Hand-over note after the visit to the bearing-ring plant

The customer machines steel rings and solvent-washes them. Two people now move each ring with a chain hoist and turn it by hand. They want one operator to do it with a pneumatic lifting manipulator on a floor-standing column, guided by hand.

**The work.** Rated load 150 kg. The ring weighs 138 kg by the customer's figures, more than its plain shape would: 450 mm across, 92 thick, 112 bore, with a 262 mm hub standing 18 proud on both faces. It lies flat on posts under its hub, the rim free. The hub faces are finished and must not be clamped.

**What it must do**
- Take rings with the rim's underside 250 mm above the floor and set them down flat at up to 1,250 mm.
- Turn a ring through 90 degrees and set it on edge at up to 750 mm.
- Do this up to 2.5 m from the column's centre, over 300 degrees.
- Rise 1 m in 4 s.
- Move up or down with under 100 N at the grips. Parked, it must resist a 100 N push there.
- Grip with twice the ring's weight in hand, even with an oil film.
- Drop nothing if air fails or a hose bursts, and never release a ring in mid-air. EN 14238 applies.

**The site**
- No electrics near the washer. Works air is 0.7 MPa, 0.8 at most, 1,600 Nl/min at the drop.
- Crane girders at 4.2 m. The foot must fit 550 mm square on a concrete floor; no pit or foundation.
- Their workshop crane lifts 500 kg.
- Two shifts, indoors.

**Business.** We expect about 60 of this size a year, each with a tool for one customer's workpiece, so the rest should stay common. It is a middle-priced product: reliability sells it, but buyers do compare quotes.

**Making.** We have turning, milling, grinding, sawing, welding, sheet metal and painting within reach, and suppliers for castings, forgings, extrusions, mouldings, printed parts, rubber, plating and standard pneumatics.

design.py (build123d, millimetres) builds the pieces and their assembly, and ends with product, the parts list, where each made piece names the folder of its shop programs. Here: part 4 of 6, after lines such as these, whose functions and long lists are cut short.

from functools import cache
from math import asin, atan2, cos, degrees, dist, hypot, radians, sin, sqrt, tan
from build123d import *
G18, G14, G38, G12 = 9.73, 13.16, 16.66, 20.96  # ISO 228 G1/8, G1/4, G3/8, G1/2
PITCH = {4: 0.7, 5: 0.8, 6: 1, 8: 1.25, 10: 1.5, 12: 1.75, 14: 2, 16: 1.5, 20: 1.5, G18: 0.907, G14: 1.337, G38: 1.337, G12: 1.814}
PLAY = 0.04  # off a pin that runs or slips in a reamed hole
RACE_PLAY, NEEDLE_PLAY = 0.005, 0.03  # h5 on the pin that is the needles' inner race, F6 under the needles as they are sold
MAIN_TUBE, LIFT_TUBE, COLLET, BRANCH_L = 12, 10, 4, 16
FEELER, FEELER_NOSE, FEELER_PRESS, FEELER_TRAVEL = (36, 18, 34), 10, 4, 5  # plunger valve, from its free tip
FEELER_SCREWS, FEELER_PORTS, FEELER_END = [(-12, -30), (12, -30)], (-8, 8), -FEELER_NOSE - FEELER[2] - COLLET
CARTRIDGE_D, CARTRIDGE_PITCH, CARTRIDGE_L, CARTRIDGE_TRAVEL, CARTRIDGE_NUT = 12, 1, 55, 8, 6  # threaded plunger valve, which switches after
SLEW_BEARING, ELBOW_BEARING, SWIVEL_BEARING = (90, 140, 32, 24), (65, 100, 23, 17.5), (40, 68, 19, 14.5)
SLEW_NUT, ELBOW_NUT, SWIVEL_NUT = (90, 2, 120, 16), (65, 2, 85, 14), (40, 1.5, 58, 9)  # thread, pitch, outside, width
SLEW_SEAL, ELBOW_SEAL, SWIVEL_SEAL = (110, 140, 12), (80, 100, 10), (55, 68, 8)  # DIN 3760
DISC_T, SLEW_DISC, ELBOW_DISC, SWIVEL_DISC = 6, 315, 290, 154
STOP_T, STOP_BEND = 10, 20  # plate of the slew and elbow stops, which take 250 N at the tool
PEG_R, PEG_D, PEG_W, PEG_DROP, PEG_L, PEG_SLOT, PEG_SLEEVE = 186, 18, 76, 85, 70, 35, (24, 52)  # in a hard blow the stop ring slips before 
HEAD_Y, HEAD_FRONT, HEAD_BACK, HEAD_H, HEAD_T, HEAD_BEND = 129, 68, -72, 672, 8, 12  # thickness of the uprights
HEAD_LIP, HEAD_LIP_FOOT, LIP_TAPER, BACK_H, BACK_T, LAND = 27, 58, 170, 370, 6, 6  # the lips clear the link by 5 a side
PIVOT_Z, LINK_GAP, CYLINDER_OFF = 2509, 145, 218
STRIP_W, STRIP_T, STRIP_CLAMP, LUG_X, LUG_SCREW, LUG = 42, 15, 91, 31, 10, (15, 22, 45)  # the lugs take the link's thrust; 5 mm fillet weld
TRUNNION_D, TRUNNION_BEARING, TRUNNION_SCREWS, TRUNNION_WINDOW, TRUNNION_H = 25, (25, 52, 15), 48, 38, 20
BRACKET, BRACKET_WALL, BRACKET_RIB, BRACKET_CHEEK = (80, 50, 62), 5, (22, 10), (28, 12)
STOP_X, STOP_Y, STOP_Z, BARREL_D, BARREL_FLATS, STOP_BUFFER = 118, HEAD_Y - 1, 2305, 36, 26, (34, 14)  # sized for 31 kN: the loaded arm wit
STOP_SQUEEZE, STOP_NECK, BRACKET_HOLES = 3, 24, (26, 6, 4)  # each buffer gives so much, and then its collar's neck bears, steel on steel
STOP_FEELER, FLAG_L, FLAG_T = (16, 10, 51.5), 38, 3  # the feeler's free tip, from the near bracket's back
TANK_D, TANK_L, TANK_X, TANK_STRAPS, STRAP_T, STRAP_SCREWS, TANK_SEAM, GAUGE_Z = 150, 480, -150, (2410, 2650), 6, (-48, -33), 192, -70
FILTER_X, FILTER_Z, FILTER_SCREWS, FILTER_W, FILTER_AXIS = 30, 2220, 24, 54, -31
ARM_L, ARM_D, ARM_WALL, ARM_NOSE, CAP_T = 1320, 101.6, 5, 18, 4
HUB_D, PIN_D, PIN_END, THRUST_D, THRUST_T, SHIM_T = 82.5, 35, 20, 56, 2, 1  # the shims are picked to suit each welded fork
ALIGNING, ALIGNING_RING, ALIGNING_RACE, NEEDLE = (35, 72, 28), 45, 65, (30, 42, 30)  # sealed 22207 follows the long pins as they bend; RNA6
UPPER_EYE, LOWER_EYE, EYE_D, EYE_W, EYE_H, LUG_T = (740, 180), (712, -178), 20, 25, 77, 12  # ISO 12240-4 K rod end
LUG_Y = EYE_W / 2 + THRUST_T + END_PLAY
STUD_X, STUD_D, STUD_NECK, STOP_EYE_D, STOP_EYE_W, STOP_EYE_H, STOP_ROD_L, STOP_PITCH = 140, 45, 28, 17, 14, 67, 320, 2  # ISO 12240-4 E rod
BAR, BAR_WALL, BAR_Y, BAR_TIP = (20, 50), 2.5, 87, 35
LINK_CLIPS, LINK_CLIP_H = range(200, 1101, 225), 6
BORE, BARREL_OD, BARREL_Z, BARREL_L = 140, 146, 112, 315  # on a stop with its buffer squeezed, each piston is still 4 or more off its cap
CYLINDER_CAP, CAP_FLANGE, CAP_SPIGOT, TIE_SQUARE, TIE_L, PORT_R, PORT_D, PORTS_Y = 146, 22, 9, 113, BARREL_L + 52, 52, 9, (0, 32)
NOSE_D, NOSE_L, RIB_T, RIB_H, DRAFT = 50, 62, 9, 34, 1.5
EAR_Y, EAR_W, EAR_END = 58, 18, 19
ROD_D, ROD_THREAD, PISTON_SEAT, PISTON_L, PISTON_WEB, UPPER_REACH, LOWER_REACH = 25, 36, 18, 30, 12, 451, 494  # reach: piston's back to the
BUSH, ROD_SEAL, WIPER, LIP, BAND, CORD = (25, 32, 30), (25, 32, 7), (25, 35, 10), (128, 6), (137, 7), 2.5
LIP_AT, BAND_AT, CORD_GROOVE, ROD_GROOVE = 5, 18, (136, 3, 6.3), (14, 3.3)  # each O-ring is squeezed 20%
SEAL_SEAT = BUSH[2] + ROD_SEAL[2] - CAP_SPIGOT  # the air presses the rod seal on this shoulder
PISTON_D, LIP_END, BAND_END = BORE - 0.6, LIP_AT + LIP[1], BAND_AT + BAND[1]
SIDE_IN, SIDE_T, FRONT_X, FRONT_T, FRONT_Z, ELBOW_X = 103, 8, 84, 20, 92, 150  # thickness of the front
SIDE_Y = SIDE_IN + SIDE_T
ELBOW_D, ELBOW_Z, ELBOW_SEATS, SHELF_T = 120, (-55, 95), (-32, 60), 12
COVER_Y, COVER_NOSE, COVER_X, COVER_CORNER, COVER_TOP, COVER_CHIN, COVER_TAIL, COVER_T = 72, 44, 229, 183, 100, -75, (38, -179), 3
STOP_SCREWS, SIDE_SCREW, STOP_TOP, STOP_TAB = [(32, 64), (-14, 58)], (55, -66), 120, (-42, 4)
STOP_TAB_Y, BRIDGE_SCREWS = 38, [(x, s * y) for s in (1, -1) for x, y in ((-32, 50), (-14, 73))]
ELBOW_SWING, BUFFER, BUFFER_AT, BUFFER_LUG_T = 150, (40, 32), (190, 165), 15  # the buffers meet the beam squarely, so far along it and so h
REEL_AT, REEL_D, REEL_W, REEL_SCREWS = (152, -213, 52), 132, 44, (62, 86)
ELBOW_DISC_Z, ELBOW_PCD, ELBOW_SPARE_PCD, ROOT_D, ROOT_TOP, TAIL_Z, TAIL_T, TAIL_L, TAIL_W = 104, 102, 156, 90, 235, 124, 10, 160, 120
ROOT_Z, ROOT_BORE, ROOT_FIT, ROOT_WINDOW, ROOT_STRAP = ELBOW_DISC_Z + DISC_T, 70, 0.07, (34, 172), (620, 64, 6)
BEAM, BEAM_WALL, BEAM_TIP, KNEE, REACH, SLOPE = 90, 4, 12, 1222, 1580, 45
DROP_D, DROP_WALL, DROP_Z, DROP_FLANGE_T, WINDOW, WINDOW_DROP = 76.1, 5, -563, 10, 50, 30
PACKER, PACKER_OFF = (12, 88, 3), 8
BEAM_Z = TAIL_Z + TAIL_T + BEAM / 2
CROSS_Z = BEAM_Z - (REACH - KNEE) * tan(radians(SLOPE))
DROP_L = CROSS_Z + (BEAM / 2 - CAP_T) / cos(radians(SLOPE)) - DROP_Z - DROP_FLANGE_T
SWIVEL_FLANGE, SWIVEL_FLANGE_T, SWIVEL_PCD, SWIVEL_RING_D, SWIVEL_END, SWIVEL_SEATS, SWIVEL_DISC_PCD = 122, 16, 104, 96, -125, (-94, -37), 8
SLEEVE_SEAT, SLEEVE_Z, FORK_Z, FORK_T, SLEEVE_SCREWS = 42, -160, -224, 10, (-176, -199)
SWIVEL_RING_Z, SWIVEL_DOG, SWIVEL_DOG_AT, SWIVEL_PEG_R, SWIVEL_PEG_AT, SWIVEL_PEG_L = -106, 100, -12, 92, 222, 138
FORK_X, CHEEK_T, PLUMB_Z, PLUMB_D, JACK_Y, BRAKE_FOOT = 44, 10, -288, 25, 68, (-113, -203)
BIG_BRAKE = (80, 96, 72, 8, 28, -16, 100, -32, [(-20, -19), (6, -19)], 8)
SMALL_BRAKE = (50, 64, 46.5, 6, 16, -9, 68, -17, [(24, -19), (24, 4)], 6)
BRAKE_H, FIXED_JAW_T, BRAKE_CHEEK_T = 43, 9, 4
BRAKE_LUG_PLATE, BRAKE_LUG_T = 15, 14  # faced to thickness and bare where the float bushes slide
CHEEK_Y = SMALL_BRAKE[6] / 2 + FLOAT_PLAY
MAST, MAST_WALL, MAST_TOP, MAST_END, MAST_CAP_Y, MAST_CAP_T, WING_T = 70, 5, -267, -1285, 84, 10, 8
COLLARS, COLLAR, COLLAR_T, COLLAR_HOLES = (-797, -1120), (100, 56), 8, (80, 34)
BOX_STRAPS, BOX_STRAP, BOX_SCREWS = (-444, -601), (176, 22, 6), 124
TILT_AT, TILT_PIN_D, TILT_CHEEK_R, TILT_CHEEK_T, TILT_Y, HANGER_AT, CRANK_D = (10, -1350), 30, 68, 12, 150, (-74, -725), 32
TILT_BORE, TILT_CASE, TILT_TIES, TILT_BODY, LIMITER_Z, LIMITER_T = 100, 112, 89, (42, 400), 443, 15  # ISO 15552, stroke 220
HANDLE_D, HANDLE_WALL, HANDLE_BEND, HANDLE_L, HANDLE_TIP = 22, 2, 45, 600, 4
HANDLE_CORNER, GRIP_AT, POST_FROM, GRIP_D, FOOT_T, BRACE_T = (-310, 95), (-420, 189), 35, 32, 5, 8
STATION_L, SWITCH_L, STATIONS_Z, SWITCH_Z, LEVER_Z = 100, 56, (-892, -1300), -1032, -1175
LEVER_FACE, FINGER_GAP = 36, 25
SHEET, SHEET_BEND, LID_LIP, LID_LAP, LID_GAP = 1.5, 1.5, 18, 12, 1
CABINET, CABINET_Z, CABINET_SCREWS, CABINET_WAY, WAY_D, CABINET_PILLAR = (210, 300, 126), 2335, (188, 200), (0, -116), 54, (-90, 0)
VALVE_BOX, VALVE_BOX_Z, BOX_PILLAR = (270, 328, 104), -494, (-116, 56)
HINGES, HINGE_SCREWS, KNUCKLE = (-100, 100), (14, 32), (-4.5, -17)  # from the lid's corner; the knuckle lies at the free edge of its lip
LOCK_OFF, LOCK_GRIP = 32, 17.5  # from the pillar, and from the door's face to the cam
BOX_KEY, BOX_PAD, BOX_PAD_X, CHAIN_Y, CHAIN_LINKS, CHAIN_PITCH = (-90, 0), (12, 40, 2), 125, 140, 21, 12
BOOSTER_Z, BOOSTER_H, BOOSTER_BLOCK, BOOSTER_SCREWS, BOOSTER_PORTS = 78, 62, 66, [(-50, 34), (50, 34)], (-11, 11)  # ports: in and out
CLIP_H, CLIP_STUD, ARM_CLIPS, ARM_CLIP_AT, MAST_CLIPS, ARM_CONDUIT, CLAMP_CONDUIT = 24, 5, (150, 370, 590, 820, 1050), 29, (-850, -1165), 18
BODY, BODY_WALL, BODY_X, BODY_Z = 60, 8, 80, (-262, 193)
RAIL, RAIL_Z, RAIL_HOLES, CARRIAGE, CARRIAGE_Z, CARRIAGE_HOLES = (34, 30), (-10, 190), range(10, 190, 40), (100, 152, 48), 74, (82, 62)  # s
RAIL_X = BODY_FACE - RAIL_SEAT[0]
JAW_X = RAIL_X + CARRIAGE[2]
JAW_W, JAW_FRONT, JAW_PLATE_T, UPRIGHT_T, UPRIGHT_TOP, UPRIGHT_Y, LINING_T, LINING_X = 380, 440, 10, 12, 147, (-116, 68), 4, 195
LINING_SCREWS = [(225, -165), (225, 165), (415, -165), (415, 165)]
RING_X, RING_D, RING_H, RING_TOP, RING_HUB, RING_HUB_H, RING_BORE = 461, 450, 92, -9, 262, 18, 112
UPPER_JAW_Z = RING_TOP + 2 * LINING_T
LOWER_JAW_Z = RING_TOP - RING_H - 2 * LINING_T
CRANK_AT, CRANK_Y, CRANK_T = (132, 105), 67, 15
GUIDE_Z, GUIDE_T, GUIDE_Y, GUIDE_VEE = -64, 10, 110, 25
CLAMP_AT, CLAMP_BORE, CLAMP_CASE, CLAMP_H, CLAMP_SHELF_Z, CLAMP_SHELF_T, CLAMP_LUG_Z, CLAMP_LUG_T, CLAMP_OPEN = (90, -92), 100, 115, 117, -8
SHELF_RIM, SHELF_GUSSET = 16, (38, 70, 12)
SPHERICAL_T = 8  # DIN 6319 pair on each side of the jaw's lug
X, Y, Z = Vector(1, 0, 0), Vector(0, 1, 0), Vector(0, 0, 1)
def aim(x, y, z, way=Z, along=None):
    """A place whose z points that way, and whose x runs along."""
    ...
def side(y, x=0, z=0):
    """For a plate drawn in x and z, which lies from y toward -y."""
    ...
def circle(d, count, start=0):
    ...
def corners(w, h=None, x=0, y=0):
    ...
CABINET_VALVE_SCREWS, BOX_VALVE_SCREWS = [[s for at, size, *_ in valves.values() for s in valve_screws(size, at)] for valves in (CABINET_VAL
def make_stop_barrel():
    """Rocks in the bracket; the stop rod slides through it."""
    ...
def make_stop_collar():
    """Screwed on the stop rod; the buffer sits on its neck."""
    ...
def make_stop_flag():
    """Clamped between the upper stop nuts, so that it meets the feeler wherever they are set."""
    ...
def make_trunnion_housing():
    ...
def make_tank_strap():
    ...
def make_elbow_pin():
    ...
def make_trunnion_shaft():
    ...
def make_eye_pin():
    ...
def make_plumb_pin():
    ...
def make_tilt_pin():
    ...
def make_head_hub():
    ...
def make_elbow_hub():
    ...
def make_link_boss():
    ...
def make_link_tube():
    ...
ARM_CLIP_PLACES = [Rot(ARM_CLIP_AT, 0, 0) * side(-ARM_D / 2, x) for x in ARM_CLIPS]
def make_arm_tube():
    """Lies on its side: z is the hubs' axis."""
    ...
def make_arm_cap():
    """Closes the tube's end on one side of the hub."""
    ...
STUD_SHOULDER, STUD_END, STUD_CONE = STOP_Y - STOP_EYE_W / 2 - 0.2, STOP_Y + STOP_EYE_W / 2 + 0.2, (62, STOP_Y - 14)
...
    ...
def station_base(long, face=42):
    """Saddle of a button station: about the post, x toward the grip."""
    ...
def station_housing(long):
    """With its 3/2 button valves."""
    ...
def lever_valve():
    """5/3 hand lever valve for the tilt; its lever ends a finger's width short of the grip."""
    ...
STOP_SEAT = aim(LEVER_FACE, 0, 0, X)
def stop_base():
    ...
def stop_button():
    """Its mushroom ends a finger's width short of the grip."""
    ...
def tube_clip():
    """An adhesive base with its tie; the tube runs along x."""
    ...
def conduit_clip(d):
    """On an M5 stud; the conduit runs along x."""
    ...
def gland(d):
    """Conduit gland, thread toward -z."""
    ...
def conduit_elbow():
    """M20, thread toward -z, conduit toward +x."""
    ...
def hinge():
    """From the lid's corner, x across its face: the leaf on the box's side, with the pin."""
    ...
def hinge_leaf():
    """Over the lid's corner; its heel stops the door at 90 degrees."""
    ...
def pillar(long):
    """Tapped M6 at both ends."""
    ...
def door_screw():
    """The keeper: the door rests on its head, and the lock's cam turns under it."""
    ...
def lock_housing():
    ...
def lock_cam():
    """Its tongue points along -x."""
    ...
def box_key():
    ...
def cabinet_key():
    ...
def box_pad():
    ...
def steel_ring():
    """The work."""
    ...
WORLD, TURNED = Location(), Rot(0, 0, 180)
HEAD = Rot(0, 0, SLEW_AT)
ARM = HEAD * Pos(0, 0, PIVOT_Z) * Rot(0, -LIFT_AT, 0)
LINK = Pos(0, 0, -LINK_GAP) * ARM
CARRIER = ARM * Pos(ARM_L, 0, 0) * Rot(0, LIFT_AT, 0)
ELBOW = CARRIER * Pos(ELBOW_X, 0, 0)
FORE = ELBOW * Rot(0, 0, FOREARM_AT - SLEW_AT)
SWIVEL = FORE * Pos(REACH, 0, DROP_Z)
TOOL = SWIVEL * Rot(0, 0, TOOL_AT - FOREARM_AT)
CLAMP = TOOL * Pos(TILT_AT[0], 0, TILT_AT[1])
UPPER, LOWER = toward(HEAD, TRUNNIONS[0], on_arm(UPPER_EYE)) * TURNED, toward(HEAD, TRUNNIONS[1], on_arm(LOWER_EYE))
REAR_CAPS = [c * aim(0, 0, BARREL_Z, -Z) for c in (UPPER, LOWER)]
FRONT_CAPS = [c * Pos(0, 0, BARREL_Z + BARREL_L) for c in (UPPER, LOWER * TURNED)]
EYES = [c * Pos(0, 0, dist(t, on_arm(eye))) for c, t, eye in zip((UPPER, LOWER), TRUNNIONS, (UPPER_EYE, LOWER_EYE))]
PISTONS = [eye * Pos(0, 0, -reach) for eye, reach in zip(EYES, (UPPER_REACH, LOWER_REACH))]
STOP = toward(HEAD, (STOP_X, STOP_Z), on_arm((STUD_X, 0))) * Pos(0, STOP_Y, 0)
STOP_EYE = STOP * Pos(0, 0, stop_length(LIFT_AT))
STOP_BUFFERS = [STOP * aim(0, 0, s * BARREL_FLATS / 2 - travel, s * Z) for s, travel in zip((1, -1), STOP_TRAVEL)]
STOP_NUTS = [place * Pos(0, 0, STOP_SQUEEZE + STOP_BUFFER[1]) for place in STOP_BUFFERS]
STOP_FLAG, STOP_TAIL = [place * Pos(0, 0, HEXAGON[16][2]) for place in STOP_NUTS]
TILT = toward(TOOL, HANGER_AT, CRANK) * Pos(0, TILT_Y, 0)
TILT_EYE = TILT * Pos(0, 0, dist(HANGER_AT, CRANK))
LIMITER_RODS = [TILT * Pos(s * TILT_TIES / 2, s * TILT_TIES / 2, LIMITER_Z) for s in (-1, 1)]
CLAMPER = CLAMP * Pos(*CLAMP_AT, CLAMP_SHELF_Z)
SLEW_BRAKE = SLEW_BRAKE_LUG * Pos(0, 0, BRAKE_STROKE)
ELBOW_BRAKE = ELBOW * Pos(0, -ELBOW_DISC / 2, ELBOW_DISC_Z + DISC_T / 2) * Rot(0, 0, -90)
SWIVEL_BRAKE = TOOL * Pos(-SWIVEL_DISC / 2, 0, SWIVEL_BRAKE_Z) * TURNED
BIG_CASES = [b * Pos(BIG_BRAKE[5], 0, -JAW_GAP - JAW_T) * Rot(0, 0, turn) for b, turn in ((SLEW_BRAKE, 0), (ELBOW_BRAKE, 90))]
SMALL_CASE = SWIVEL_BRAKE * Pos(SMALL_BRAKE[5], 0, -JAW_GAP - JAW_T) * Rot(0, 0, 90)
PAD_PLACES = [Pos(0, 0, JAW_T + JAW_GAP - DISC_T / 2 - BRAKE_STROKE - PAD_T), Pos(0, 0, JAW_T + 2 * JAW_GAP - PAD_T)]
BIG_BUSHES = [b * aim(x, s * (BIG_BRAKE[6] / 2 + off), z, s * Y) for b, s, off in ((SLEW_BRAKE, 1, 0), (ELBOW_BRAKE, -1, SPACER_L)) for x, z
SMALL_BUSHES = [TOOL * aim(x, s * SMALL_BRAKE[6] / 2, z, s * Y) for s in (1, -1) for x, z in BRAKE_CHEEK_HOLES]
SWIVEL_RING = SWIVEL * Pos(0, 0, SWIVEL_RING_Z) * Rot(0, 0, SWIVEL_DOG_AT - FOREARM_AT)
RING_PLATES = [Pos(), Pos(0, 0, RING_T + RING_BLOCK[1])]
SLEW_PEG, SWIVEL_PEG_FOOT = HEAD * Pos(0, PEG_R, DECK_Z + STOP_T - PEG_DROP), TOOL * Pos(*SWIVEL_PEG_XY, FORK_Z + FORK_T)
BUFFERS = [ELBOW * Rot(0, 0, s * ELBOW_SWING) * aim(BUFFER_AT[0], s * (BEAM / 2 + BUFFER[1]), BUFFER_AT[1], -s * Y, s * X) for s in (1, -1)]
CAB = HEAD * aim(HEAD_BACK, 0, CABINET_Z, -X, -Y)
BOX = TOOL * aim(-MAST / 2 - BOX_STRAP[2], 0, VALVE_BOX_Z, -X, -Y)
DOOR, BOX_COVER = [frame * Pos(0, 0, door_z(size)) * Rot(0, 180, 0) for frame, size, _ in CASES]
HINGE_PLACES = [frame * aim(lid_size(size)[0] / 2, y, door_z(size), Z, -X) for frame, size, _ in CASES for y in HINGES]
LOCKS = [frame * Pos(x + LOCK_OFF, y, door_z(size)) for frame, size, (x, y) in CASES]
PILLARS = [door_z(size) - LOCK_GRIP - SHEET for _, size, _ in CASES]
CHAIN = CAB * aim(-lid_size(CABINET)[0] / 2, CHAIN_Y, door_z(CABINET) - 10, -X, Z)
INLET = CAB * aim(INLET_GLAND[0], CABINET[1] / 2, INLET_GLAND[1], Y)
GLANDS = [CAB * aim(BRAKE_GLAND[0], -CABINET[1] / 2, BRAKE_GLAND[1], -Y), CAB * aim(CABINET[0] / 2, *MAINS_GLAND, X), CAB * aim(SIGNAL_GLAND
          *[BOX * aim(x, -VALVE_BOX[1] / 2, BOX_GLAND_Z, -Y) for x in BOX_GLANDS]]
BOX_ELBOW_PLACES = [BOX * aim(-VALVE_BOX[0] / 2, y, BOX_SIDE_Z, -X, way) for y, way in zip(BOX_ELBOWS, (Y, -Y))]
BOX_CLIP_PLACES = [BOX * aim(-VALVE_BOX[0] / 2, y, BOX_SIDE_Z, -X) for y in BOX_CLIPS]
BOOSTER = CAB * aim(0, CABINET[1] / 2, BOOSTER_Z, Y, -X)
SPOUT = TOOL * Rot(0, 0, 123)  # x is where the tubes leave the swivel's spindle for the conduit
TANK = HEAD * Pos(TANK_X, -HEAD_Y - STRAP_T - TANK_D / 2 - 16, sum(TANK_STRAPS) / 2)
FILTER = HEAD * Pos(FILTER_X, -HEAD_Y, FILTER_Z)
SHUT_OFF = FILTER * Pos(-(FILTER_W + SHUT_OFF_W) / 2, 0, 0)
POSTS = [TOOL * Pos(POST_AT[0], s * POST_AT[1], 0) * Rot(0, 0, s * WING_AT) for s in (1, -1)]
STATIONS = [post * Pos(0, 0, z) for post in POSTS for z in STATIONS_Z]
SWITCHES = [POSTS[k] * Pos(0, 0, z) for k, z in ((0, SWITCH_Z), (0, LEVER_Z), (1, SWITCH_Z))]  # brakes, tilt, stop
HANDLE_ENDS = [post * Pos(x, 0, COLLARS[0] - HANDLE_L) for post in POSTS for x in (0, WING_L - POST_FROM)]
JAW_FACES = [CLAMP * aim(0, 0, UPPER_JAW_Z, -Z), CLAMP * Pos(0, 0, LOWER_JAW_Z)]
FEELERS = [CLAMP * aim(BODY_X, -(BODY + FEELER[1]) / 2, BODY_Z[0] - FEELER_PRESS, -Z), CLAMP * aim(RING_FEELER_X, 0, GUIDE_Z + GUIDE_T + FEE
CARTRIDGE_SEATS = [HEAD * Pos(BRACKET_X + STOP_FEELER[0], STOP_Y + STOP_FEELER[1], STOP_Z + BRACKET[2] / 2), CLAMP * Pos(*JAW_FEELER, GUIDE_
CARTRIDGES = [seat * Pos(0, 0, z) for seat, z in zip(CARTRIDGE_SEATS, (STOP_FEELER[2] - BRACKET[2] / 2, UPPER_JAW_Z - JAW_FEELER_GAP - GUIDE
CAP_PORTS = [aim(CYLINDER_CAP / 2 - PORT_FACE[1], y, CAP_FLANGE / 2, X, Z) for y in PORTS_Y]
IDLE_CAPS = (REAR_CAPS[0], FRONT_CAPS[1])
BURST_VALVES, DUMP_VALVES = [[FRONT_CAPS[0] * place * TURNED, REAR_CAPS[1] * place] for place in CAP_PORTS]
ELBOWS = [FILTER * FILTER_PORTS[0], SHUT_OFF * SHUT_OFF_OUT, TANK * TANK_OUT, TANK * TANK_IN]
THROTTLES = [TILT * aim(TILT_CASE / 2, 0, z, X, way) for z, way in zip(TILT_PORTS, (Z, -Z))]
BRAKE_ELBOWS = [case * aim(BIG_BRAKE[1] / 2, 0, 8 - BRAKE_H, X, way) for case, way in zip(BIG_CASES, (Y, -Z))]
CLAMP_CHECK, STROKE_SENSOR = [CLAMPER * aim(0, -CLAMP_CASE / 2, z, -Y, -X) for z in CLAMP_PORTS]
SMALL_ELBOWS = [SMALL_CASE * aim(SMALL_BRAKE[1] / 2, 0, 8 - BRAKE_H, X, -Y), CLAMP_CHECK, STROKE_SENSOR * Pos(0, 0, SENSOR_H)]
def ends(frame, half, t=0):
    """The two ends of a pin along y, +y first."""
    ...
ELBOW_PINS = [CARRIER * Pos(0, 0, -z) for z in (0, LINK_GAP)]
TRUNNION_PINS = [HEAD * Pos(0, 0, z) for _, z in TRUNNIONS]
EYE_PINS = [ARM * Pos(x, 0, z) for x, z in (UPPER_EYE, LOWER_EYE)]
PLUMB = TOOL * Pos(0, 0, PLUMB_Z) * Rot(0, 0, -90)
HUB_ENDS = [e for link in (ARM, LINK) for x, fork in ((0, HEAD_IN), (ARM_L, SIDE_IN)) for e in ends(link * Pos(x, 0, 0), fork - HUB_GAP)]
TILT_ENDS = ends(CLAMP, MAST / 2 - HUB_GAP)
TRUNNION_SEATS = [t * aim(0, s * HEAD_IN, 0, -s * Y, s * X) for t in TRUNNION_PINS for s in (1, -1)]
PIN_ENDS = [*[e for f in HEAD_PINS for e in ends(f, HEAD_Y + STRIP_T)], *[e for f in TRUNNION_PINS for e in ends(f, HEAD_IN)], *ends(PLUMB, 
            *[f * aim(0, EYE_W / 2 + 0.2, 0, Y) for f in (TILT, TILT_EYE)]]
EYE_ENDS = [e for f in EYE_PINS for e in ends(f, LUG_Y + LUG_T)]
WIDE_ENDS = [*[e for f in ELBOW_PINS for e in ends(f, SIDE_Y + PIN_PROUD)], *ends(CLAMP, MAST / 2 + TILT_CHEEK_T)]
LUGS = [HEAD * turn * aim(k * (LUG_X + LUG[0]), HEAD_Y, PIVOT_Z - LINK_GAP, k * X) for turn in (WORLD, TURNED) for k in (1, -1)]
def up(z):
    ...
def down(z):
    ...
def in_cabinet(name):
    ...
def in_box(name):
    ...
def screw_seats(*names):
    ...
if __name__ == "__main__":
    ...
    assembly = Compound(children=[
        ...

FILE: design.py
        *[place * hex_screw(10, 35) for place in ends(HEAD * up(PIVOT_Z - STRIP_CLAMP), HEAD_Y + STRIP_T)],  # Strip screw
        *[place * Pos(LUG_SCREW, 0, STRIP_W / 2 + 25 - LUG_X - LUG[0]) * set_screw(14, 25, 10, 6) for place in LUGS],  # Levelling set screw
        *[place * ring(10.5, 30, 2.5) for place in PIN_ENDS],  # Pin washer
        *[place * up(2.5) * hex_screw(10, 20) for place in PIN_ENDS],  # Pin screw
        *[place * make_trunnion_housing() for place in TRUNNION_SEATS],  # Trunnion housing
        *[place * ring(TRUNNION_BEARING[0] + 8.2, *TRUNNION_BEARING[1:], 0.3) for place in TRUNNION_SEATS],  # Trunnion bearing outer
        *[place * ring(TRUNNION_BEARING[0], TRUNNION_BEARING[0] + 8.1, TRUNNION_BEARING[2]) for place in TRUNNION_SEATS],  # Trunnion bearing inner
        *[place * aim(x, y, -HEAD_T, -Z) * hex_screw(8, 20) for place in TRUNNION_SEATS for x, y in corners(TRUNNION_SCREWS)],  # Trunnion screw
        *[place * side(0) * make_trunnion_shaft() for place in TRUNNION_PINS],  # Trunnion shaft

        ARM * side(0) * make_arm_tube(),  # Arm tube-1
        *[ARM * aim(x, 0, 0, way, along) * make_arm_cap() for x, way in ((-ARM_NOSE, -X), (ARM_L + ARM_NOSE, X)) for along in (Z, -Z)],  # Arm cap
        ARM * side(0) * make_head_hub(),  # Head hub-1
        LINK * side(0) * make_link_tube(),  # Link tube-1
        *[place * make_link_boss() for place in ends(LINK, 0)],  # Link boss
        *[link * side(0, ARM_L) * make_elbow_hub() for link in (ARM, LINK)],  # Elbow hub
        ARM * side(0, STUD_X) * make_arm_stud(),  # Arm stud-1
        *[ARM * side(y) * make_upper_lug() for y in (LUG_Y + LUG_T, -LUG_Y)],  # Upper lug
        *[ARM * side(y) * make_lower_lug() for y in (LUG_Y + LUG_T, -LUG_Y)],  # Lower lug
        *[LINK * side(y) * make_link_bar() for y in (BAR_Y, -BAR_Y)],  # Link bar
        *[place * up(-ALIGNING[2] / 2) * aligning_outer() for place in HUB_ENDS],  # Aligning bearing outer
        *[place * up(-ALIGNING[2] / 2) * aligning_inner() for place in HUB_ENDS],  # Aligning bearing inner
        *[place * ring(PIN_D + 0.2, ALIGNING_RING, THRUST_T) for place in HUB_ENDS],  # Pivot spacer
        *[place * up(THRUST_T) * ring(PIN_D + 0.2, ALIGNING_RING, SHIM_T) for place in HUB_ENDS],  # Pivot shim
        *[place * up(-NEEDLE[2]) * ring(NEEDLE[0] + NEEDLE_PLAY, *NEEDLE[1:], 0.3) for place in TILT_ENDS],  # Needle bearing
        *[place * ring(TILT_PIN_D + 0.2, THRUST_D, THRUST_T) for place in TILT_ENDS],  # Thrust washer
        *[place * up(THRUST_T) * ring(TILT_PIN_D + 0.2, THRUST_D, SHIM_T) for place in TILT_ENDS],  # Shim
        *[LINK * Pos(x, -BAR_Y, BAR[1] / 2) * tube_clip() for x in LINK_CLIPS],  # Link clip
        *[ARM * side(0) * place * conduit_clip(ARM_CONDUIT) for place in ARM_CLIP_PLACES],  # Arm clip
        *[place * side(0) * make_eye_pin() for place in EYE_PINS],  # Eye pin
        *[place * ring(EYE_D + 0.2, 28, THRUST_T) for f in EYE_PINS for place in ends(f, LUG_Y - THRUST_T)],  # Eye spacer
        *[place * ring(10.5, 30, 2.5) for place in EYE_ENDS],  # Eye washer
        *[place * up(2.5) * hex_screw(10, 16) for place in EYE_ENDS],  # Eye screw

        *[place * make_rear_cap() for place in REAR_CAPS],  # Rear cap
        *[place * make_front_cap() for place in FRONT_CAPS],  # Front cap
        *[c * up(BARREL_Z) * make_barrel() for c in (UPPER, LOWER)],  # Barrel
        *[cap * up(-sum(CORD_GROOVE[1:]) / 2) * o_ring(CORD_GROOVE[0], CORD) for cap in REAR_CAPS + FRONT_CAPS],  # Cap seal
        *[cap * up(-CAP_SPIGOT) * ring(*BUSH, 0.3) for cap in FRONT_CAPS],  # Rod bush
        *[cap * up(SEAL_SEAT - ROD_SEAL[2]) * lip_seal(*ROD_SEAL) for cap in FRONT_CAPS],  # Rod seal
        *[cap * down(NOSE_L) * lip_seal(*WIPER) for cap in FRONT_CAPS],  # Rod wiper
        *[cap * Pos(x, y, CAP_FLANGE + 12) * threaded_rod(10, TIE_L) for cap in FRONT_CAPS for x, y in corners(TIE_SQUARE)],  # Tie rod
        *[cap * Pos(x, y, CAP_FLANGE) * nut(10) for cap in FRONT_CAPS for x, y in corners(TIE_SQUARE)],  # Tie nut
        *[cap * aim((TRUNNION_D - PLAY) / 2 + 6, s * EAR_Y, BARREL_Z, X) * threaded_rod(6, 6) for cap in REAR_CAPS for s in (1, -1)],  # Ear screw
        *[cap * CAP_PORTS[0] * breather() for cap in IDLE_CAPS],  # Breather valve
        *[cap * CAP_PORTS[1] * port_plug() for cap in IDLE_CAPS],  # Port plug
        *[place * make_piston() for place in PISTONS],  # Piston
        *[place * seat * piston_seal() for place, seat in zip(PISTONS, (down(LIP_END - 0.2), up(LIP_AT + 0.2)))],  # Piston seal
        *[place * up(BAND_AT + 0.1) * ring(BAND[0], BORE - 0.05, BAND[1] - 0.2) for place in PISTONS],  # Wear band
        PISTONS[0] * make_upper_rod(),  # Upper rod-1

        PISTONS[1] * make_lower_rod(),  # Lower rod-1
        *[place * up(PISTON_L - PISTON_WEB + ROD_GROOVE[1] / 2) * o_ring(ROD_GROOVE[0], CORD) for place in PISTONS],  # Piston O-ring
        *[place * down(PISTON_L - PISTON_WEB) * nut(16) for place in PISTONS],  # Piston nut
        *[place * rod_end(EYE_D, EYE_W, EYE_H, 50, 20) for place in (*EYES, TILT_EYE)],  # Rod end
        *[place * down(-EYE_H) * nut(20, 10) for place in (*EYES, TILT_EYE)],  # Rod end nut

        STOP * aim(0, 0, 0, Y, Z) * make_stop_barrel(),  # Stop barrel-1
        STOP_EYE * rod_end(STOP_EYE_D, STOP_EYE_W, STOP_EYE_H, 46, 16),  # Stop rod end-1
        STOP_EYE * up(24 - STOP_EYE_H) * threaded_rod(16, STOP_ROD_L),  # Stop rod-1
        *[place * up(STOP_SQUEEZE) * make_stop_collar() for place in STOP_BUFFERS],  # Stop collar
        *[place * ring(STOP_NECK - 0.4, *STOP_BUFFER, 1) for place in STOP_BUFFERS],  # Stop buffer
        *[place * nut(16) for place in STOP_NUTS],  # Stop nut
        STOP_FLAG * make_stop_flag(),  # Stop flag-1
        *[place * nut(16, 8) for place in (STOP_EYE * down(-STOP_EYE_H), STOP_FLAG * up(FLAG_T), STOP_TAIL)],  # Stop lock nut
        *[place * ring(8.4, 24, 2) for place in ends(ARM * Pos(STUD_X, 0, 0), STUD_END)],  # Stop eye washer
        *[place * hex_screw(8, 12) for place in ends(ARM * Pos(STUD_X, 0, 0), STUD_END, 2)],  # Stop eye screw

        *[CARRIER * side(y) * make_elbow_side() for y in (SIDE_Y, -SIDE_IN)],  # Elbow side
        CARRIER * aim(FRONT_X - FRONT_T, 0, 0, X) * make_elbow_front(),  # Elbow front-1
        CARRIER * aim(FRONT_X - BRAKE_LUG_T, 0, 0, X) * make_elbow_ear(),  # Elbow ear-1
        *[ELBOW * up(z) * make_elbow_shelf() for z in SHELVES],  # Elbow shelf
        ELBOW * make_elbow_housing(),  # Elbow housing-1
        *[place * side(0) * make_elbow_pin() for place in ELBOW_PINS],  # Elbow pin
        *[place * ring(13, 37, 3) for place in WIDE_ENDS],  # Large pin washer
        *[place * up(3) * hex_screw(12, 20) for place in WIDE_ENDS],  # Large pin screw
        *[ELBOW * seat * bearing_cup(*ELBOW_BEARING) for seat in (up(ELBOW_SEATS[1]), down(ELBOW_SEATS[0]))],  # Elbow bearing cup
        *[ELBOW * seat * bearing_cone(*ELBOW_BEARING) for seat in (up(ELBOW_SEATS[1]), down(ELBOW_SEATS[0]))],  # Elbow bearing cone
        ELBOW * up(ELBOW_Z[1] - ELBOW_SEAL[2]) * lip_seal(*ELBOW_SEAL),  # Elbow seal-1
        ELBOW * down(ELBOW_Z[0]) * lock_nut(*ELBOW_NUT),  # Elbow nut-1
        CARRIER * side(SIDE_Y + STOP_T) * make_left_elbow_stop(),  # Left elbow stop-1
        CARRIER * TURNED * side(SIDE_Y + STOP_T) * make_right_elbow_stop(),  # Right elbow stop-1
        *[CARRIER * aim(x, s * (SIDE_Y + STOP_T), z, s * Y) * hex_screw(8, 20) for s in (1, -1) for x, z in STOP_SCREWS],  # Elbow side screw
        *[place * hex_screw(8, 10) for place in ends(CARRIER * Pos(SIDE_SCREW[0], 0, SIDE_SCREW[1]), SIDE_Y)],  # Blanking screw
        CARRIER * up(STOP_TOP - 2 * STOP_T) * make_buffer_bridge(),  # Buffer bridge-1
        *[CARRIER * Pos(x, y, STOP_TOP) * hex_screw(8, 20) for x, y in BRIDGE_SCREWS],  # Bridge screw
        *[place * up(-BUFFER_LUG_T) * make_buffer_lug() for place in BUFFERS],  # Buffer lug
        *[place * buffer() for place in BUFFERS],  # Buffer
        CARRIER * make_elbow_cover(),  # Elbow cover-1
        *[CARRIER * aim(COVER_X, 0, z + SHELF_T / 2, X) * button_screw(5, 12) for z in SHELVES],  # Cover screw
        CARRIER * Pos(*REEL_AT) * hose_reel(),  # Hose reel-1
        *[CARRIER * aim(FRONT_X - BRAKE_LUG_T, REEL_AT[1], z, -X) * hex_screw(8, 25) for z in REEL_SCREWS],  # Reel screw

        *[place * make_big_caliper() for place in (SLEW_BRAKE, ELBOW_BRAKE)],  # Big caliper
        *[place * brake_case(*BIG_BRAKE[:5]) for place in BIG_CASES],  # Big brake cylinder
        *[place * brake_piston(*BIG_BRAKE[:5]) for place in BIG_CASES],  # Big brake piston
        *[place * pad * brake_pad(BIG_BRAKE[4]) for place in BIG_CASES for pad in PAD_PLACES],  # Big brake pad
        *[place * aim(x, y, -BRAKE_H, -Z) * cap_screw(8, 60) for place in BIG_CASES for x, y in corners(BIG_BRAKE[2])],  # Big brake screw
        *[place * make_big_float_bush() for place in BIG_BUSHES],  # Big float bush
        *[place * up(BIG_BUSH_L) * hex_screw(8, 35) for place in BIG_BUSHES[:2]],  # Slew caliper screw
        *[ELBOW_BRAKE * side(-BIG_BRAKE[6] / 2, x, z) * make_brake_spacer() for x, z in BIG_BRAKE[8]],  # Brake spacer
        *[place * up(BIG_BUSH_L) * hex_screw(8, 50) for place in BIG_BUSHES[2:]],  # Elbow caliper screw
        SWIVEL_BRAKE * make_small_caliper(),  # Small caliper-1
        SMALL_CASE * brake_case(*SMALL_BRAKE[:5]),  # Small brake cylinder-1
        SMALL_CASE * brake_piston(*SMALL_BRAKE[:5]),  # Small brake piston-1
        *[SMALL_CASE * pad * brake_pad(SMALL_BRAKE[4]) for pad in PAD_PLACES],  # Small brake pad
        *[SMALL_CASE * aim(x, y, -BRAKE_H, -Z) * cap_screw(6, 55) for x, y in corners(SMALL_BRAKE[2])],  # Small brake screw
        *[TOOL * side(y) * make_brake_cheek() for y in (CHEEK_Y + BRAKE_CHEEK_T, -CHEEK_Y)],  # Brake cheek
        *[place * make_small_float_bush() for place in SMALL_BUSHES],  # Small float bush
        *[place * up(SMALL_BUSH_L) * hex_screw(6, 16) for place in SMALL_BUSHES],  # Cheek screw
        TOOL * aim(BRAKE_FOOT[0], CHEEK_Y + BRAKE_CHEEK_T, BRAKE_FOOT[1], Y) * hex_screw(8, 90),  # Cheek bolt-1
        TOOL * side(-CHEEK_Y - BRAKE_CHEEK_T, *BRAKE_FOOT) * nut(8),  # Cheek nut-1

        FORE * make_elbow_spindle(),  # Elbow spindle-1
        FORE * make_root(),  # Root-1
        FORE * up(BEAM_Z + BEAM / 2) * make_root_strap(),  # Root strap-1
        FORE * up(ROOT_TOP) * tube_plug(ROOT_BORE),  # Root plug-1
        FORE * up(TAIL_Z) * make_tail(),  # Tail-1
        FORE * up(BEAM_Z) * make_beam(),  # Beam-1
        FORE * Pos(KNEE, 0, BEAM_Z) * Rot(0, SLOPE, 0) * make_slope(),  # Slope-1
        *[FORE * aim(REACH - PACKER_OFF, s * (BEAM / 2 - BEAM_WALL), CROSS_Z + PACKER_OFF, -s * Y) * make_slope_packer() for s in (1, -1)],  # Slope packer
        SWIVEL * up(DROP_FLANGE_T) * make_drop_tube(),  # Drop tube-1
        SWIVEL * up(DROP_FLANGE_T + DROP_L) * Rot(0, SLOPE, 0) * make_drop_cap(),  # Drop cap-1
        SWIVEL * make_drop_flange(),  # Drop flange-1
        FORE * up(ELBOW_DISC_Z) * Rot(0, 0, 45) * make_elbow_disc(),  # Elbow disc-1
        *[FORE * aim(x, y, ELBOW_DISC_Z, -Z) * hex_screw(8, 16) for x, y in circle(ELBOW_PCD, 4, 45)],  # Elbow disc screw

        SWIVEL * make_swivel_housing(),  # Swivel housing-1
        *[SWIVEL * seat * bearing_cup(*SWIVEL_BEARING) for seat in (up(SWIVEL_SEATS[1]), down(SWIVEL_SEATS[0]))],  # Swivel bearing cup
        *[SWIVEL * seat * bearing_cone(*SWIVEL_BEARING) for seat in (up(SWIVEL_SEATS[1]), down(SWIVEL_SEATS[0]))],  # Swivel bearing cone
        SWIVEL * down(SWIVEL_END + SWIVEL_SEAL[2]) * lip_seal(*SWIVEL_SEAL),  # Swivel seal-1
        SWIVEL * up(SWIVEL_END - DISC_T) * make_swivel_disc(),  # Swivel disc-1
        *[SWIVEL * aim(x, y, SWIVEL_END - DISC_T, -Z) * button_screw(6, 16) for x, y in circle(SWIVEL_DISC_PCD, 4)],  # Swivel disc screw
        TOOL * make_swivel_spindle(),  # Swivel spindle-1
        *[TOOL * seat * lock_nut(*SWIVEL_NUT) for seat in (up(SWIVEL_SEATS[1] + SWIVEL_BEARING[2]), down(FORK_Z))],  # Swivel nut
        SWIVEL * swivel_joint_body(),  # Swivel air joint body-1
        SPOUT * swivel_joint_stem(),  # Swivel air joint stem-1
        *[SWIVEL * Pos(x, y, DROP_FLANGE_T) * threaded_rod(8, 40) for x, y in circle(SWIVEL_PCD, 8, 22.5)],  # Swivel stud
        *[SWIVEL * Rot(0, 0, 22.5 + 45 * k) * aim(SWIVEL_PCD / 2, 0, -SWIVEL_FLANGE_T, -Z, Y) * nut(8) for k in range(8)],  # Swivel stud nut
        *[SWIVEL_RING * level * make_swivel_dog_plate() for level in RING_PLATES],  # Swivel dog plate
        *[SWIVEL_RING * TURNED * level * make_swivel_ring_plate() for level in RING_PLATES],  # Swivel ring plate

        TOOL * make_fork_sleeve(),  # Fork sleeve-1
        TOOL * up(FORK_Z) * make_fork_plate(),  # Fork plate-1
        *[TOOL * aim(x, 0, PLUMB_Z, X) * make_fork_cheek() for x in (FORK_X, -FORK_X - CHEEK_T)],  # Fork cheek
        TOOL * side(CHEEK_Y, *BRAKE_FOOT) * make_brake_foot(),  # Brake foot-1
        *[place * button_screw(6, 8) for z in SLEEVE_SCREWS for place in ends(TOOL * up(z), (SLEEVE_SEAT - PLAY) / 2 + 8)],  # Sleeve screw
        *[TOOL * aim(0, s * JACK_Y, MAST_TOP + MAST_CAP_T + HEXAGON[10][1], -Z) * hex_screw(10, 35) for s in (1, -1)],  # Jack screw
        *[TOOL * aim(0, s * JACK_Y, FORK_Z, -Z) * nut(10) for s in (1, -1)],  # Jack nut
        PLUMB * side(0) * make_plumb_pin(),  # Plumb pin-1
        SWIVEL_PEG_FOOT * make_swivel_peg(),  # Swivel peg-1
        SWIVEL_PEG_FOOT * down(-FORK_T) * nut(16, 8),  # Peg nut-1
        *[tip * ring(PEG_D - 0.4, *PEG_SLEEVE, 1) for tip in (SLEW_PEG * up(-PEG_L), SWIVEL_PEG_FOOT * down(SWIVEL_PEG_L))],  # Peg sleeve

        TOOL * make_mast(),  # Mast-1
        TOOL * up(MAST_TOP) * make_mast_cap(),  # Mast cap-1
        *[TOOL * aim(x, 0, PLUMB_Z, X) * make_mast_wing() for x in (MAST / 2, -MAST / 2 - WING_T)],  # Mast wing
        *[TOOL * aim(-MAST / 2, 0, z, -X) * make_box_strap() for z in BOX_STRAPS],  # Box strap
        *[TOOL * side(y, *HANGER_AT) * make_hanger_plate() for y in (MAST / 2 + CRANK_T, -MAST / 2)],  # Hanger plate
        TOOL * aim(HANGER_AT[0], 0, HANGER_AT[1], Y) * make_hanger_stud(),  # Hanger stud-1
        *[TOOL * aim(HANGER_AT[0] - 4 * s, MAST / 2 + CRANK_T, HANGER_AT[1] + s * CRANK_D / 2, s * X) * make_hanger_rib() for s in (1, -1)],  # Hanger rib
        *[CLAMP * side(y) * make_tilt_cheek() for y in (MAST / 2 + TILT_CHEEK_T, -MAST / 2)],  # Tilt cheek
        CLAMP * side(0) * make_tilt_pin(),  # Tilt pin-1
        *[TOOL * aim(0, -MAST / 2, z, -Y, Z) * conduit_clip(CLAMP_CONDUIT) for z in MAST_CLIPS],  # Mast clip

        *[TOOL * aim(s * MAST / 2, 0, z, s * X) * make_collar_plate() for s in (-1, 1) for z in COLLARS],  # Collar plate
        *[TOOL * aim(MAST / 2 + COLLAR_T, y, z, X) * cap_screw(8, 100) for level in COLLARS for y, z in corners(*COLLAR_HOLES, y=level)],  # Collar screw
        *[TOOL * aim(-MAST / 2 - COLLAR_T, y, z, -X) * nut(8) for level in COLLARS for y, z in corners(*COLLAR_HOLES, y=level)],  # Collar nut
        TOOL * up(COLLARS[0]) * make_handle_bow(),  # Handle bow-1
        *[post * aim(0, 0, COLLARS[0], X, -Z) * make_handle_post() for post in POSTS],  # Handle post
        TOOL * aim(HANDLE_CORNER[0], 0, COLLARS[0], Y) * make_handle_strut(),  # Handle strut-1
        TOOL * up(COLLARS[1] - BRACE_T / 2) * make_handle_brace(),  # Handle brace-1
        *[HANDLE_ENDS[k] * ring(HANDLE_D - 0.8, GRIP_D, HANDLE_L - HANDLE_BEND, 1) for k in (1, 3)],  # Grip
        *[place * ring(6, HANDLE_D - 2 * HANDLE_WALL, 16, 0.5) for place in HANDLE_ENDS],  # Tube insert
        *[HANDLE_ENDS[k] * up(-FOOT_T) * make_handle_foot() for k in (0, 2)],  # Handle foot
        *[place * down(-FOOT_T) * button_screw(6, 16) for place in HANDLE_ENDS],  # Foot screw
        *[place * station_base(STATION_L) for place in STATIONS],  # Button base
        *[place * station_housing(STATION_L) for place in STATIONS],  # Button housing
        SWITCHES[0] * station_base(SWITCH_L),  # Switch base-1
        SWITCHES[1] * station_base(SWITCH_L, LEVER_FACE),  # Lever base-1
        SWITCHES[0] * station_housing(SWITCH_L),  # Brake switch-1
        SWITCHES[1] * lever_valve(),  # Tilt lever-1
        SWITCHES[2] * stop_base(),  # Stop base-1
        SWITCHES[2] * STOP_SEAT * stop_button(),  # Stop button-1
        *[place * Pos(1.5, 0, s * (long / 2 + 4) - 2.4) * ring(HANDLE_D + 3, HANDLE_D + 6, 4.8) for places, long in ((STATIONS, STATION_L), (SWITCHES, SWITCH_L)) for place in places for s in (1, -1)],  # Cable tie

        CAB * make_cabinet(),  # Cabinet-1
        DOOR * make_cabinet_door(),  # Cabinet door-1
        *[CAB * Pos(x, y, SHEET) * button_screw(6, 8) for x, y in corners(*CABINET_SCREWS)],  # Cabinet screw
        in_cabinet("manifold"),  # Supply manifold-1
        in_cabinet("relay"),  # Relay valve-1
        in_cabinet("blocker"),  # Blocking valve-1
        *[in_cabinet(name) for name in ("empty", "loaded")],  # Balance regulator
        in_cabinet("selector"),  # Balance selector-1
        in_cabinet("lock-up"),  # Lock-up valve-1
        in_cabinet("lowering"),  # Lowering valve-1
        *[in_cabinet(name) for name in ("upper", "lower")],  # Threshold valve
        in_cabinet("brakes"),  # Brake manifold-1
        *[place * cap_screw(5, 65) for place in screw_seats("manifold", "relay", "blocker")],  # Relay screw
        *[place * cap_screw(5, 45) for place in screw_seats("empty", "loaded")],  # Regulator screw
        *[place * cap_screw(5, 40) for place in screw_seats("selector", "lock-up", "lowering", "upper", "lower", "brakes")],  # Selector screw
        CAB * Pos(*CABINET_PILLAR, SHEET) * pillar(PILLARS[0]),  # Cabinet pillar-1
        CAB * aim(*CABINET_PILLAR, -BACK_T, -Z) * hex_screw(6, 20),  # Cabinet pillar screw-1
        *[place * Pos(-LOCK_OFF, 0, -LOCK_GRIP) * door_screw() for place in LOCKS],  # Door screw
        *[place * lock_housing() for place in LOCKS],  # Lock housing
        *[place * lock_cam() for place in LOCKS],  # Lock cam
        *[place * down(-SHEET) * nut(16, 8) for place in LOCKS],  # Lock nut
        *[place * hinge() for place in HINGE_PLACES],  # Hinge
        *[place * hinge_leaf() for place in HINGE_PLACES],  # Hinge leaf
        *[place * Pos(HINGE_SCREWS[0], 0, 2) * tapping_screw(9.5) for place in HINGE_PLACES],  # Hinge face screw
        *[place * aim(SHEET + LID_GAP - 4, 0, -HINGE_SCREWS[1], -X) * tapping_screw(13) for place in HINGE_PLACES],  # Hinge side screw
        CHAIN * cabinet_key(),  # Cabinet key-1
        *[place * gland(16) for place in GLANDS],  # Gland
        *[place * down(-SHEET) * nut(16, 8) for place in GLANDS],  # Gland nut
        INLET * gland(20),  # Inlet gland-1
        INLET * down(-SHEET) * nut(20, 10),  # Inlet gland nut-1
        CAB * Pos(*CABINET_WAY, SHEET) * flanged_bush(WAY_D - 8, WAY_D, BACK_T + SHEET, WAY_D + 6, 2),  # Cabinet grommet-1
        BOOSTER * booster(),  # Booster-1
        *[BOOSTER * Pos(x, z - BOOSTER_Z, 3) * tapping_screw(9.5) for x, z in BOOSTER_SCREWS],  # Booster screw
        *[HEAD * side(-HEAD_Y, z=z) * make_tank_strap() for z in TANK_STRAPS],  # Tank strap
        *[HEAD * side(-HEAD_Y - STRAP_T, x, z) * hex_screw(6, 12) for z in TANK_STRAPS for x in STRAP_SCREWS],  # Strap screw
        TANK * tank(),  # Tank-1
        *[HEAD * aim(TANK_X, -HEAD_Y, z, Y) * hex_screw(10, 16) for z in TANK_STRAPS],  # Tank screw
        TANK * TANK_DRAIN * tank_valve(),  # Drain valve-1
        TANK * TANK_SAFETY * tank_valve(),  # Safety valve-1
        TANK * TANK_GAUGE * gauge(),  # Tank gauge-1
        FILTER * filter_body(),  # Filter regulator-1
        FILTER * Pos(0, FILTER_AXIS, 25) * filter_knob(),  # Filter knob-1
        SHUT_OFF * shut_off_body(),  # Shut-off valve-1
        SHUT_OFF * Pos(0, FILTER_AXIS, 25) * shut_off_knob(),  # Shut-off knob-1
        *[FILTER * aim(s * FILTER_SCREWS / 2, HEAD_T, 0, Y) * hex_screw(6, 16) for s in (1, -1)],  # Filter screw

        *[place * elbow_fitting(G38, MAIN_TUBE) for place in ELBOWS],  # Elbow fitting
        *[place * banjo(G14, LIFT_TUBE, 8, 0) for place in BURST_VALVES],  # Burst valve
        *[place * dump_valve() for place in DUMP_VALVES],  # Dump valve
        *[place * elbow_fitting(G18, 6, 5) for place in BRAKE_ELBOWS],  # Brake fitting
        SMALL_ELBOWS[0] * elbow_fitting(G18, 4, 5),  # Small fitting-1
        SMALL_ELBOWS[1] * banjo(G18, 4, 5, 90, 180, 270),  # Clamp check valve-1
        STROKE_SENSOR * stroke_sensor(),  # Stroke sensor-1
        SMALL_ELBOWS[2] * banjo(G18, 4, 5, 270),  # Branch fitting-1
        THROTTLES[0] * banjo(G12, 8, 10, 90, 270),  # Throttle fitting-1
        THROTTLES[1] * banjo(G12, 8, 10, 90, 270),  # Tilt check valve-1
        *[place * feeler_body() for place in FEELERS],  # Feeler valve
        *[place * up(-pressed) * feeler_plunger() for place, pressed in zip(FEELERS, (0, FEELER_PRESS))],  # Feeler plunger
        *[place * aim(x, FEELER[1] / 2, z, Y) * cap_screw(4, 25) for place in FEELERS for x, z in FEELER_SCREWS],  # Feeler screw
        *[place * cartridge_body() for place in CARTRIDGES],  # Cartridge feeler
        *[place * cartridge_plunger() for place in CARTRIDGES],  # Cartridge plunger
        *[place * nut(CARTRIDGE_D, CARTRIDGE_NUT) for place in CARTRIDGE_SEATS],  # Cartridge nut
        CARTRIDGE_SEATS[0] * down(-BRACKET[2]) * flanged_bush(9, CARTRIDGE_D, BRACKET_RIB[1], 16, 2),  # Rib grommet-1

        BOX * make_valve_panel(),  # Valve panel-1
        BOX_COVER * make_valve_cover(),  # Valve cover-1
        *[BOX * Pos(x, y, SHEET) * button_screw(6, 12) for x, y in BOX_STRAP_HOLES],  # Panel screw
        in_box("manifold"),  # Tool manifold-1
        in_box("load"),  # Load valve-1
        in_box("clamp"),  # Clamp valve-1
        in_box("buttons"),  # Two-hand block-1
        in_box("timer"),  # Release timer-1
        in_box("regulator"),  # Clamp regulator-1
        in_box("stop"),  # Stop valve-1
        in_box("memory"),  # Grip memory-1
        in_box("shuttle"),  # Reset shuttle-1
        in_box("reservoir"),  # Brake reservoir-1
        in_box("brake"),  # Brake valve-1
        *[BOX * aim(x, y, 0, -Z) * button_screw(5, 12) for x, y in BOX_VALVE_SCREWS],  # Valve screw
        BOX * Pos(*BOX_PILLAR, SHEET) * pillar(PILLARS[1]),  # Box pillar-1
        BOX * aim(*BOX_PILLAR, 0, -Z) * button_screw(6, 12),  # Box pillar screw-1
        BOX * aim(*BOX_KEY, 0, -Z, -X) * box_key(),  # Box key-1
        *[BOX * aim(BOX_PAD_X, y, 0, -Z) * box_pad() for y in HINGES],  # Box pad
        *[place * conduit_elbow() for place in BOX_ELBOW_PLACES],  # Conduit elbow
        *[place * down(-SHEET) * Rot(0, 0, 30) * nut(20, 10) for place in BOX_ELBOW_PLACES],  # Conduit nut
        *[place * conduit_clip(20) for place in BOX_CLIP_PLACES],  # Box clip
        *[place * down(-SHEET) * nut(CLIP_STUD) for place in BOX_CLIP_PLACES],  # Clip nut

        TILT * tilt_case(),  # Tilt cylinder-1
        TILT * tilt_rod(),  # Tilt piston-1
        *[place * up(51) * threaded_rod(10, 110) for place in LIMITER_RODS],  # Limiter rod
        *[place * seat * nut(10) for seat in (down(0), up(LIMITER_T)) for place in LIMITER_RODS],  # Limiter nut
        TILT * up(LIMITER_Z) * Rot(0, 0, 45) * make_limiter_plate(),  # Limiter plate-1
        TILT * up(LIMITER_Z + LIMITER_T) * nut(20),  # Tilt stop nut-1

        CLAMP * Pos(BODY_X, 0, 0) * make_clamp_body(),  # Clamp body-1
        *[CLAMP * side(y) * make_tilt_lug() for y in (BODY / 2 - 6, 16 - BODY / 2)],  # Tilt lug
        CLAMP * side(0) * make_tilt_hub(),  # Tilt hub-1
        CLAMP * aim(BODY_X, BODY / 2, CRANK_AT[1], Y) * make_crank_stub(),  # Crank stub-1
        CLAMP * side(CRANK_Y + CRANK_T, *CRANK_AT) * make_crank_plate(),  # Crank plate-1
        CLAMP * aim(CRANK_AT[0], 0, CRANK_AT[1], Y) * make_crank_stud(),  # Crank stud-1
        CLAMPER * make_clamp_shelf(),  # Clamp shelf-1
        CLAMP * aim(BODY_X + SHELF_GUSSET[2] / 2, -BODY / 2, CLAMP_SHELF_Z + CLAMP_SHELF_T, -X, -Y) * make_shelf_gusset(),  # Shelf gusset-1
        *[CLAMP * side(y) * make_jaw_bracket() for y in (BODY / 2 - 6, 16 - BODY / 2)],  # Jaw bracket
        CLAMP * up(GUIDE_Z) * make_ring_guide(),  # Ring guide-1
        *[CLAMP * up(z) * make_jaw_plate() for z in (UPPER_JAW_Z, LOWER_JAW_Z - JAW_PLATE_T)],  # Jaw plate
        *[place * make_lining_plate() for place in JAW_FACES],  # Lining plate
        *[place * up(LINING_T) * make_lining() for place in JAW_FACES],  # Lining
        *[place * Pos(x, y, LINING_T) * sunk_screw(4, 12) for place in JAW_FACES for x, y in LINING_SCREWS],  # Lining screw
        CLAMP * Pos(RAIL_X, 0, 0) * rail(),  # Rail-1
        CLAMP * Pos(RAIL_X, 0, CARRIAGE_Z) * carriage(),  # Carriage-1
        *[CLAMP * aim(RAIL_X + RAIL[1] - 12, 0, z, X) * cap_screw(8, 30) for z in RAIL_HOLES],  # Rail screw
        CLAMP * Pos(BODY_X, 0, BODY_Z[1]) * make_rail_stop(),  # Rail stop-1
        *[CLAMP * Pos(BODY_X, s * (BODY - BODY_WALL) / 2, BODY_Z[1] + 4) * cap_screw(5, 12) for s in (1, -1)],  # Rail stop screw
        CLAMP * aim(JAW_X, 0, 0, X) * make_jaw_upright(),  # Jaw upright-1
        CLAMP * side(5, JAW_X + UPRIGHT_T, JAW_TOP) * make_jaw_rib(),  # Jaw rib-1
        CLAMP * Pos(*CLAMP_AT, CLAMP_LUG_Z) * make_jaw_lug(),  # Jaw lug-1
        *[CLAMP * aim(JAW_X + UPRIGHT_T, y, z, X) * ring(10.5, 20, 2) for y, z in corners(*CARRIAGE_HOLES, y=CARRIAGE_Z)],  # Jaw washer
        *[CLAMP * aim(JAW_X + UPRIGHT_T + 2, y, z, X) * cap_screw(10, 30) for y, z in corners(*CARRIAGE_HOLES, y=CARRIAGE_Z)],  # Jaw screw
        CLAMPER * clamp_case(),  # Clamp cylinder-1
        CLAMPER * clamp_rod(),  # Clamp piston-1
        *[CLAMPER * Pos(x, y, CLAMP_SHELF_T) * button_screw(10, 35) for x, y in corners(TILT_TIES)],  # Clamp cylinder screw
        *[CLAMP * Pos(*CLAMP_AT, z) * ring(17, 30, SPHERICAL_T, 1) for z in (CLAMP_LUG_Z - SPHERICAL_T, CLAMP_LUG_Z + CLAMP_LUG_T)],  # Spherical washer
        CLAMP * Pos(*CLAMP_AT, CLAMP_LUG_Z + CLAMP_LUG_T + SPHERICAL_T) * nut(16),  # Clamp nut-1
        CLAMP * Pos(RING_X, 0, RING_TOP) * steel_ring(),  # Steel ring-1
    ])

    # ---- Pieces
    ORANGE, GREY, ZINC, BRIGHT, BLACK, ALU, NICKEL = "#f04e0a paint", "#232b30 paint", "zinc steel", "steel", "black plastic", "aluminium", "nickel"
    S355, S235, DC01, C45, CRMO, FREE_CUTTING = "structural steel S355", "mild steel S235", "steel DC01", "steel C45", "alloy steel 42CrMo4", "free-cutting steel 11SMnPb30"

    def made(material, finish, *names):
        return {name: {"folder": name.lower().replace(" ", "_"), "material": material, "finish": finish} for name in names}

    def standard(what, *names):
        return {name: {"bought": what, **({"finish": ZINC} if what.startswith("ISO") else {})} for name in names}

    def unit(what, material, finish, grams, *threads, **more):
        return {"bought": what, "material": material, "finish": finish, "grams": grams, **({"threads": list(threads)} if threads else {}), **more}

    def xyz(frame, x=0, y=0, z=0):
        return [round(v, 3) for v in (frame * Pos(x, y, z)).position]

    def heading(frame, way):
        return [round(v, 6) for v in (frame * Pos(way)).position - frame.position]

    def thread(d, place, long, male=False, pitch=None):
        """From the place, along its -z."""
        return {"male": male, "d": d, "pitch": pitch or PITCH[d], "from": xyz(place), "to": xyz(place, z=-long)}

    pieces = {
        **made(S355, GREY, "Base plate", "Column", "Short gusset", "Long gusset", "Column flange"),
        **made(S355, ORANGE, "Slew housing", "Head floor", "Left upright", "Right upright", "Head back", "Levelling lug", "Stop bracket", "Spare bracket", "Bracket rib", "Bracket cheek", "Slew brake lug",
               "Arm tube", "Arm cap", "Head hub", "Elbow hub", "Upper lug", "Lower lug", "Link bar", "Link tube", "Link boss",
               "Elbow side", "Elbow front", "Elbow ear", "Elbow shelf", "Elbow housing", "Root", "Root strap", "Tail", "Beam", "Slope", "Slope packer", "Drop tube", "Drop cap", "Drop flange",
               "Fork sleeve", "Fork plate", "Fork cheek", "Brake foot", "Mast", "Mast cap", "Mast wing", "Box strap", "Hanger plate", "Hanger stud", "Hanger rib", "Tilt cheek",
               "Collar plate", "Handle brace", "Handle foot", "Clamp body", "Tilt lug", "Tilt hub", "Crank stub", "Crank plate", "Crank stud", "Clamp shelf", "Shelf gusset",
               "Jaw bracket", "Ring guide", "Jaw plate", "Jaw upright", "Jaw rib", "Jaw lug"),
        **made(S235, ORANGE, "Handle bow", "Handle post", "Handle strut"),
        **made(S355, ZINC, "Slew dog plate", "Slew ring plate", "Swivel dog plate", "Swivel ring plate", "Ring block", "Tapped block", "Peg bracket",
               "Levelling strip", "Left elbow stop", "Right elbow stop", "Buffer bridge", "Buffer lug", "Limiter plate", "Tank strap"),
        **made(S235, ZINC, "Slew disc", "Elbow disc", "Swivel disc", "Brake cheek", "Rail stop", "Lining plate", "Stop flag"),
        **made(FREE_CUTTING, ZINC, "Brake spacer", "Big float bush", "Small float bush", "Stop collar"), **made(FREE_CUTTING, ORANGE, "Stop barrel"),
        **made(C45, "blackened steel", "Trunnion housing"),
        **made(C45, ZINC, "Swivel housing"),
        **made("hardened shaft steel", "chrome", "Upper rod", "Lower rod"),
        **made("case-hardening steel 16MnCr5", BRIGHT, "Tilt pin"),
        **made(CRMO, BRIGHT, "Slew spindle", "Elbow spindle", "Head pin", "Elbow pin", "Trunnion shaft", "Eye pin", "Plumb pin"),
        **made(CRMO, ORANGE, "Arm stud"),
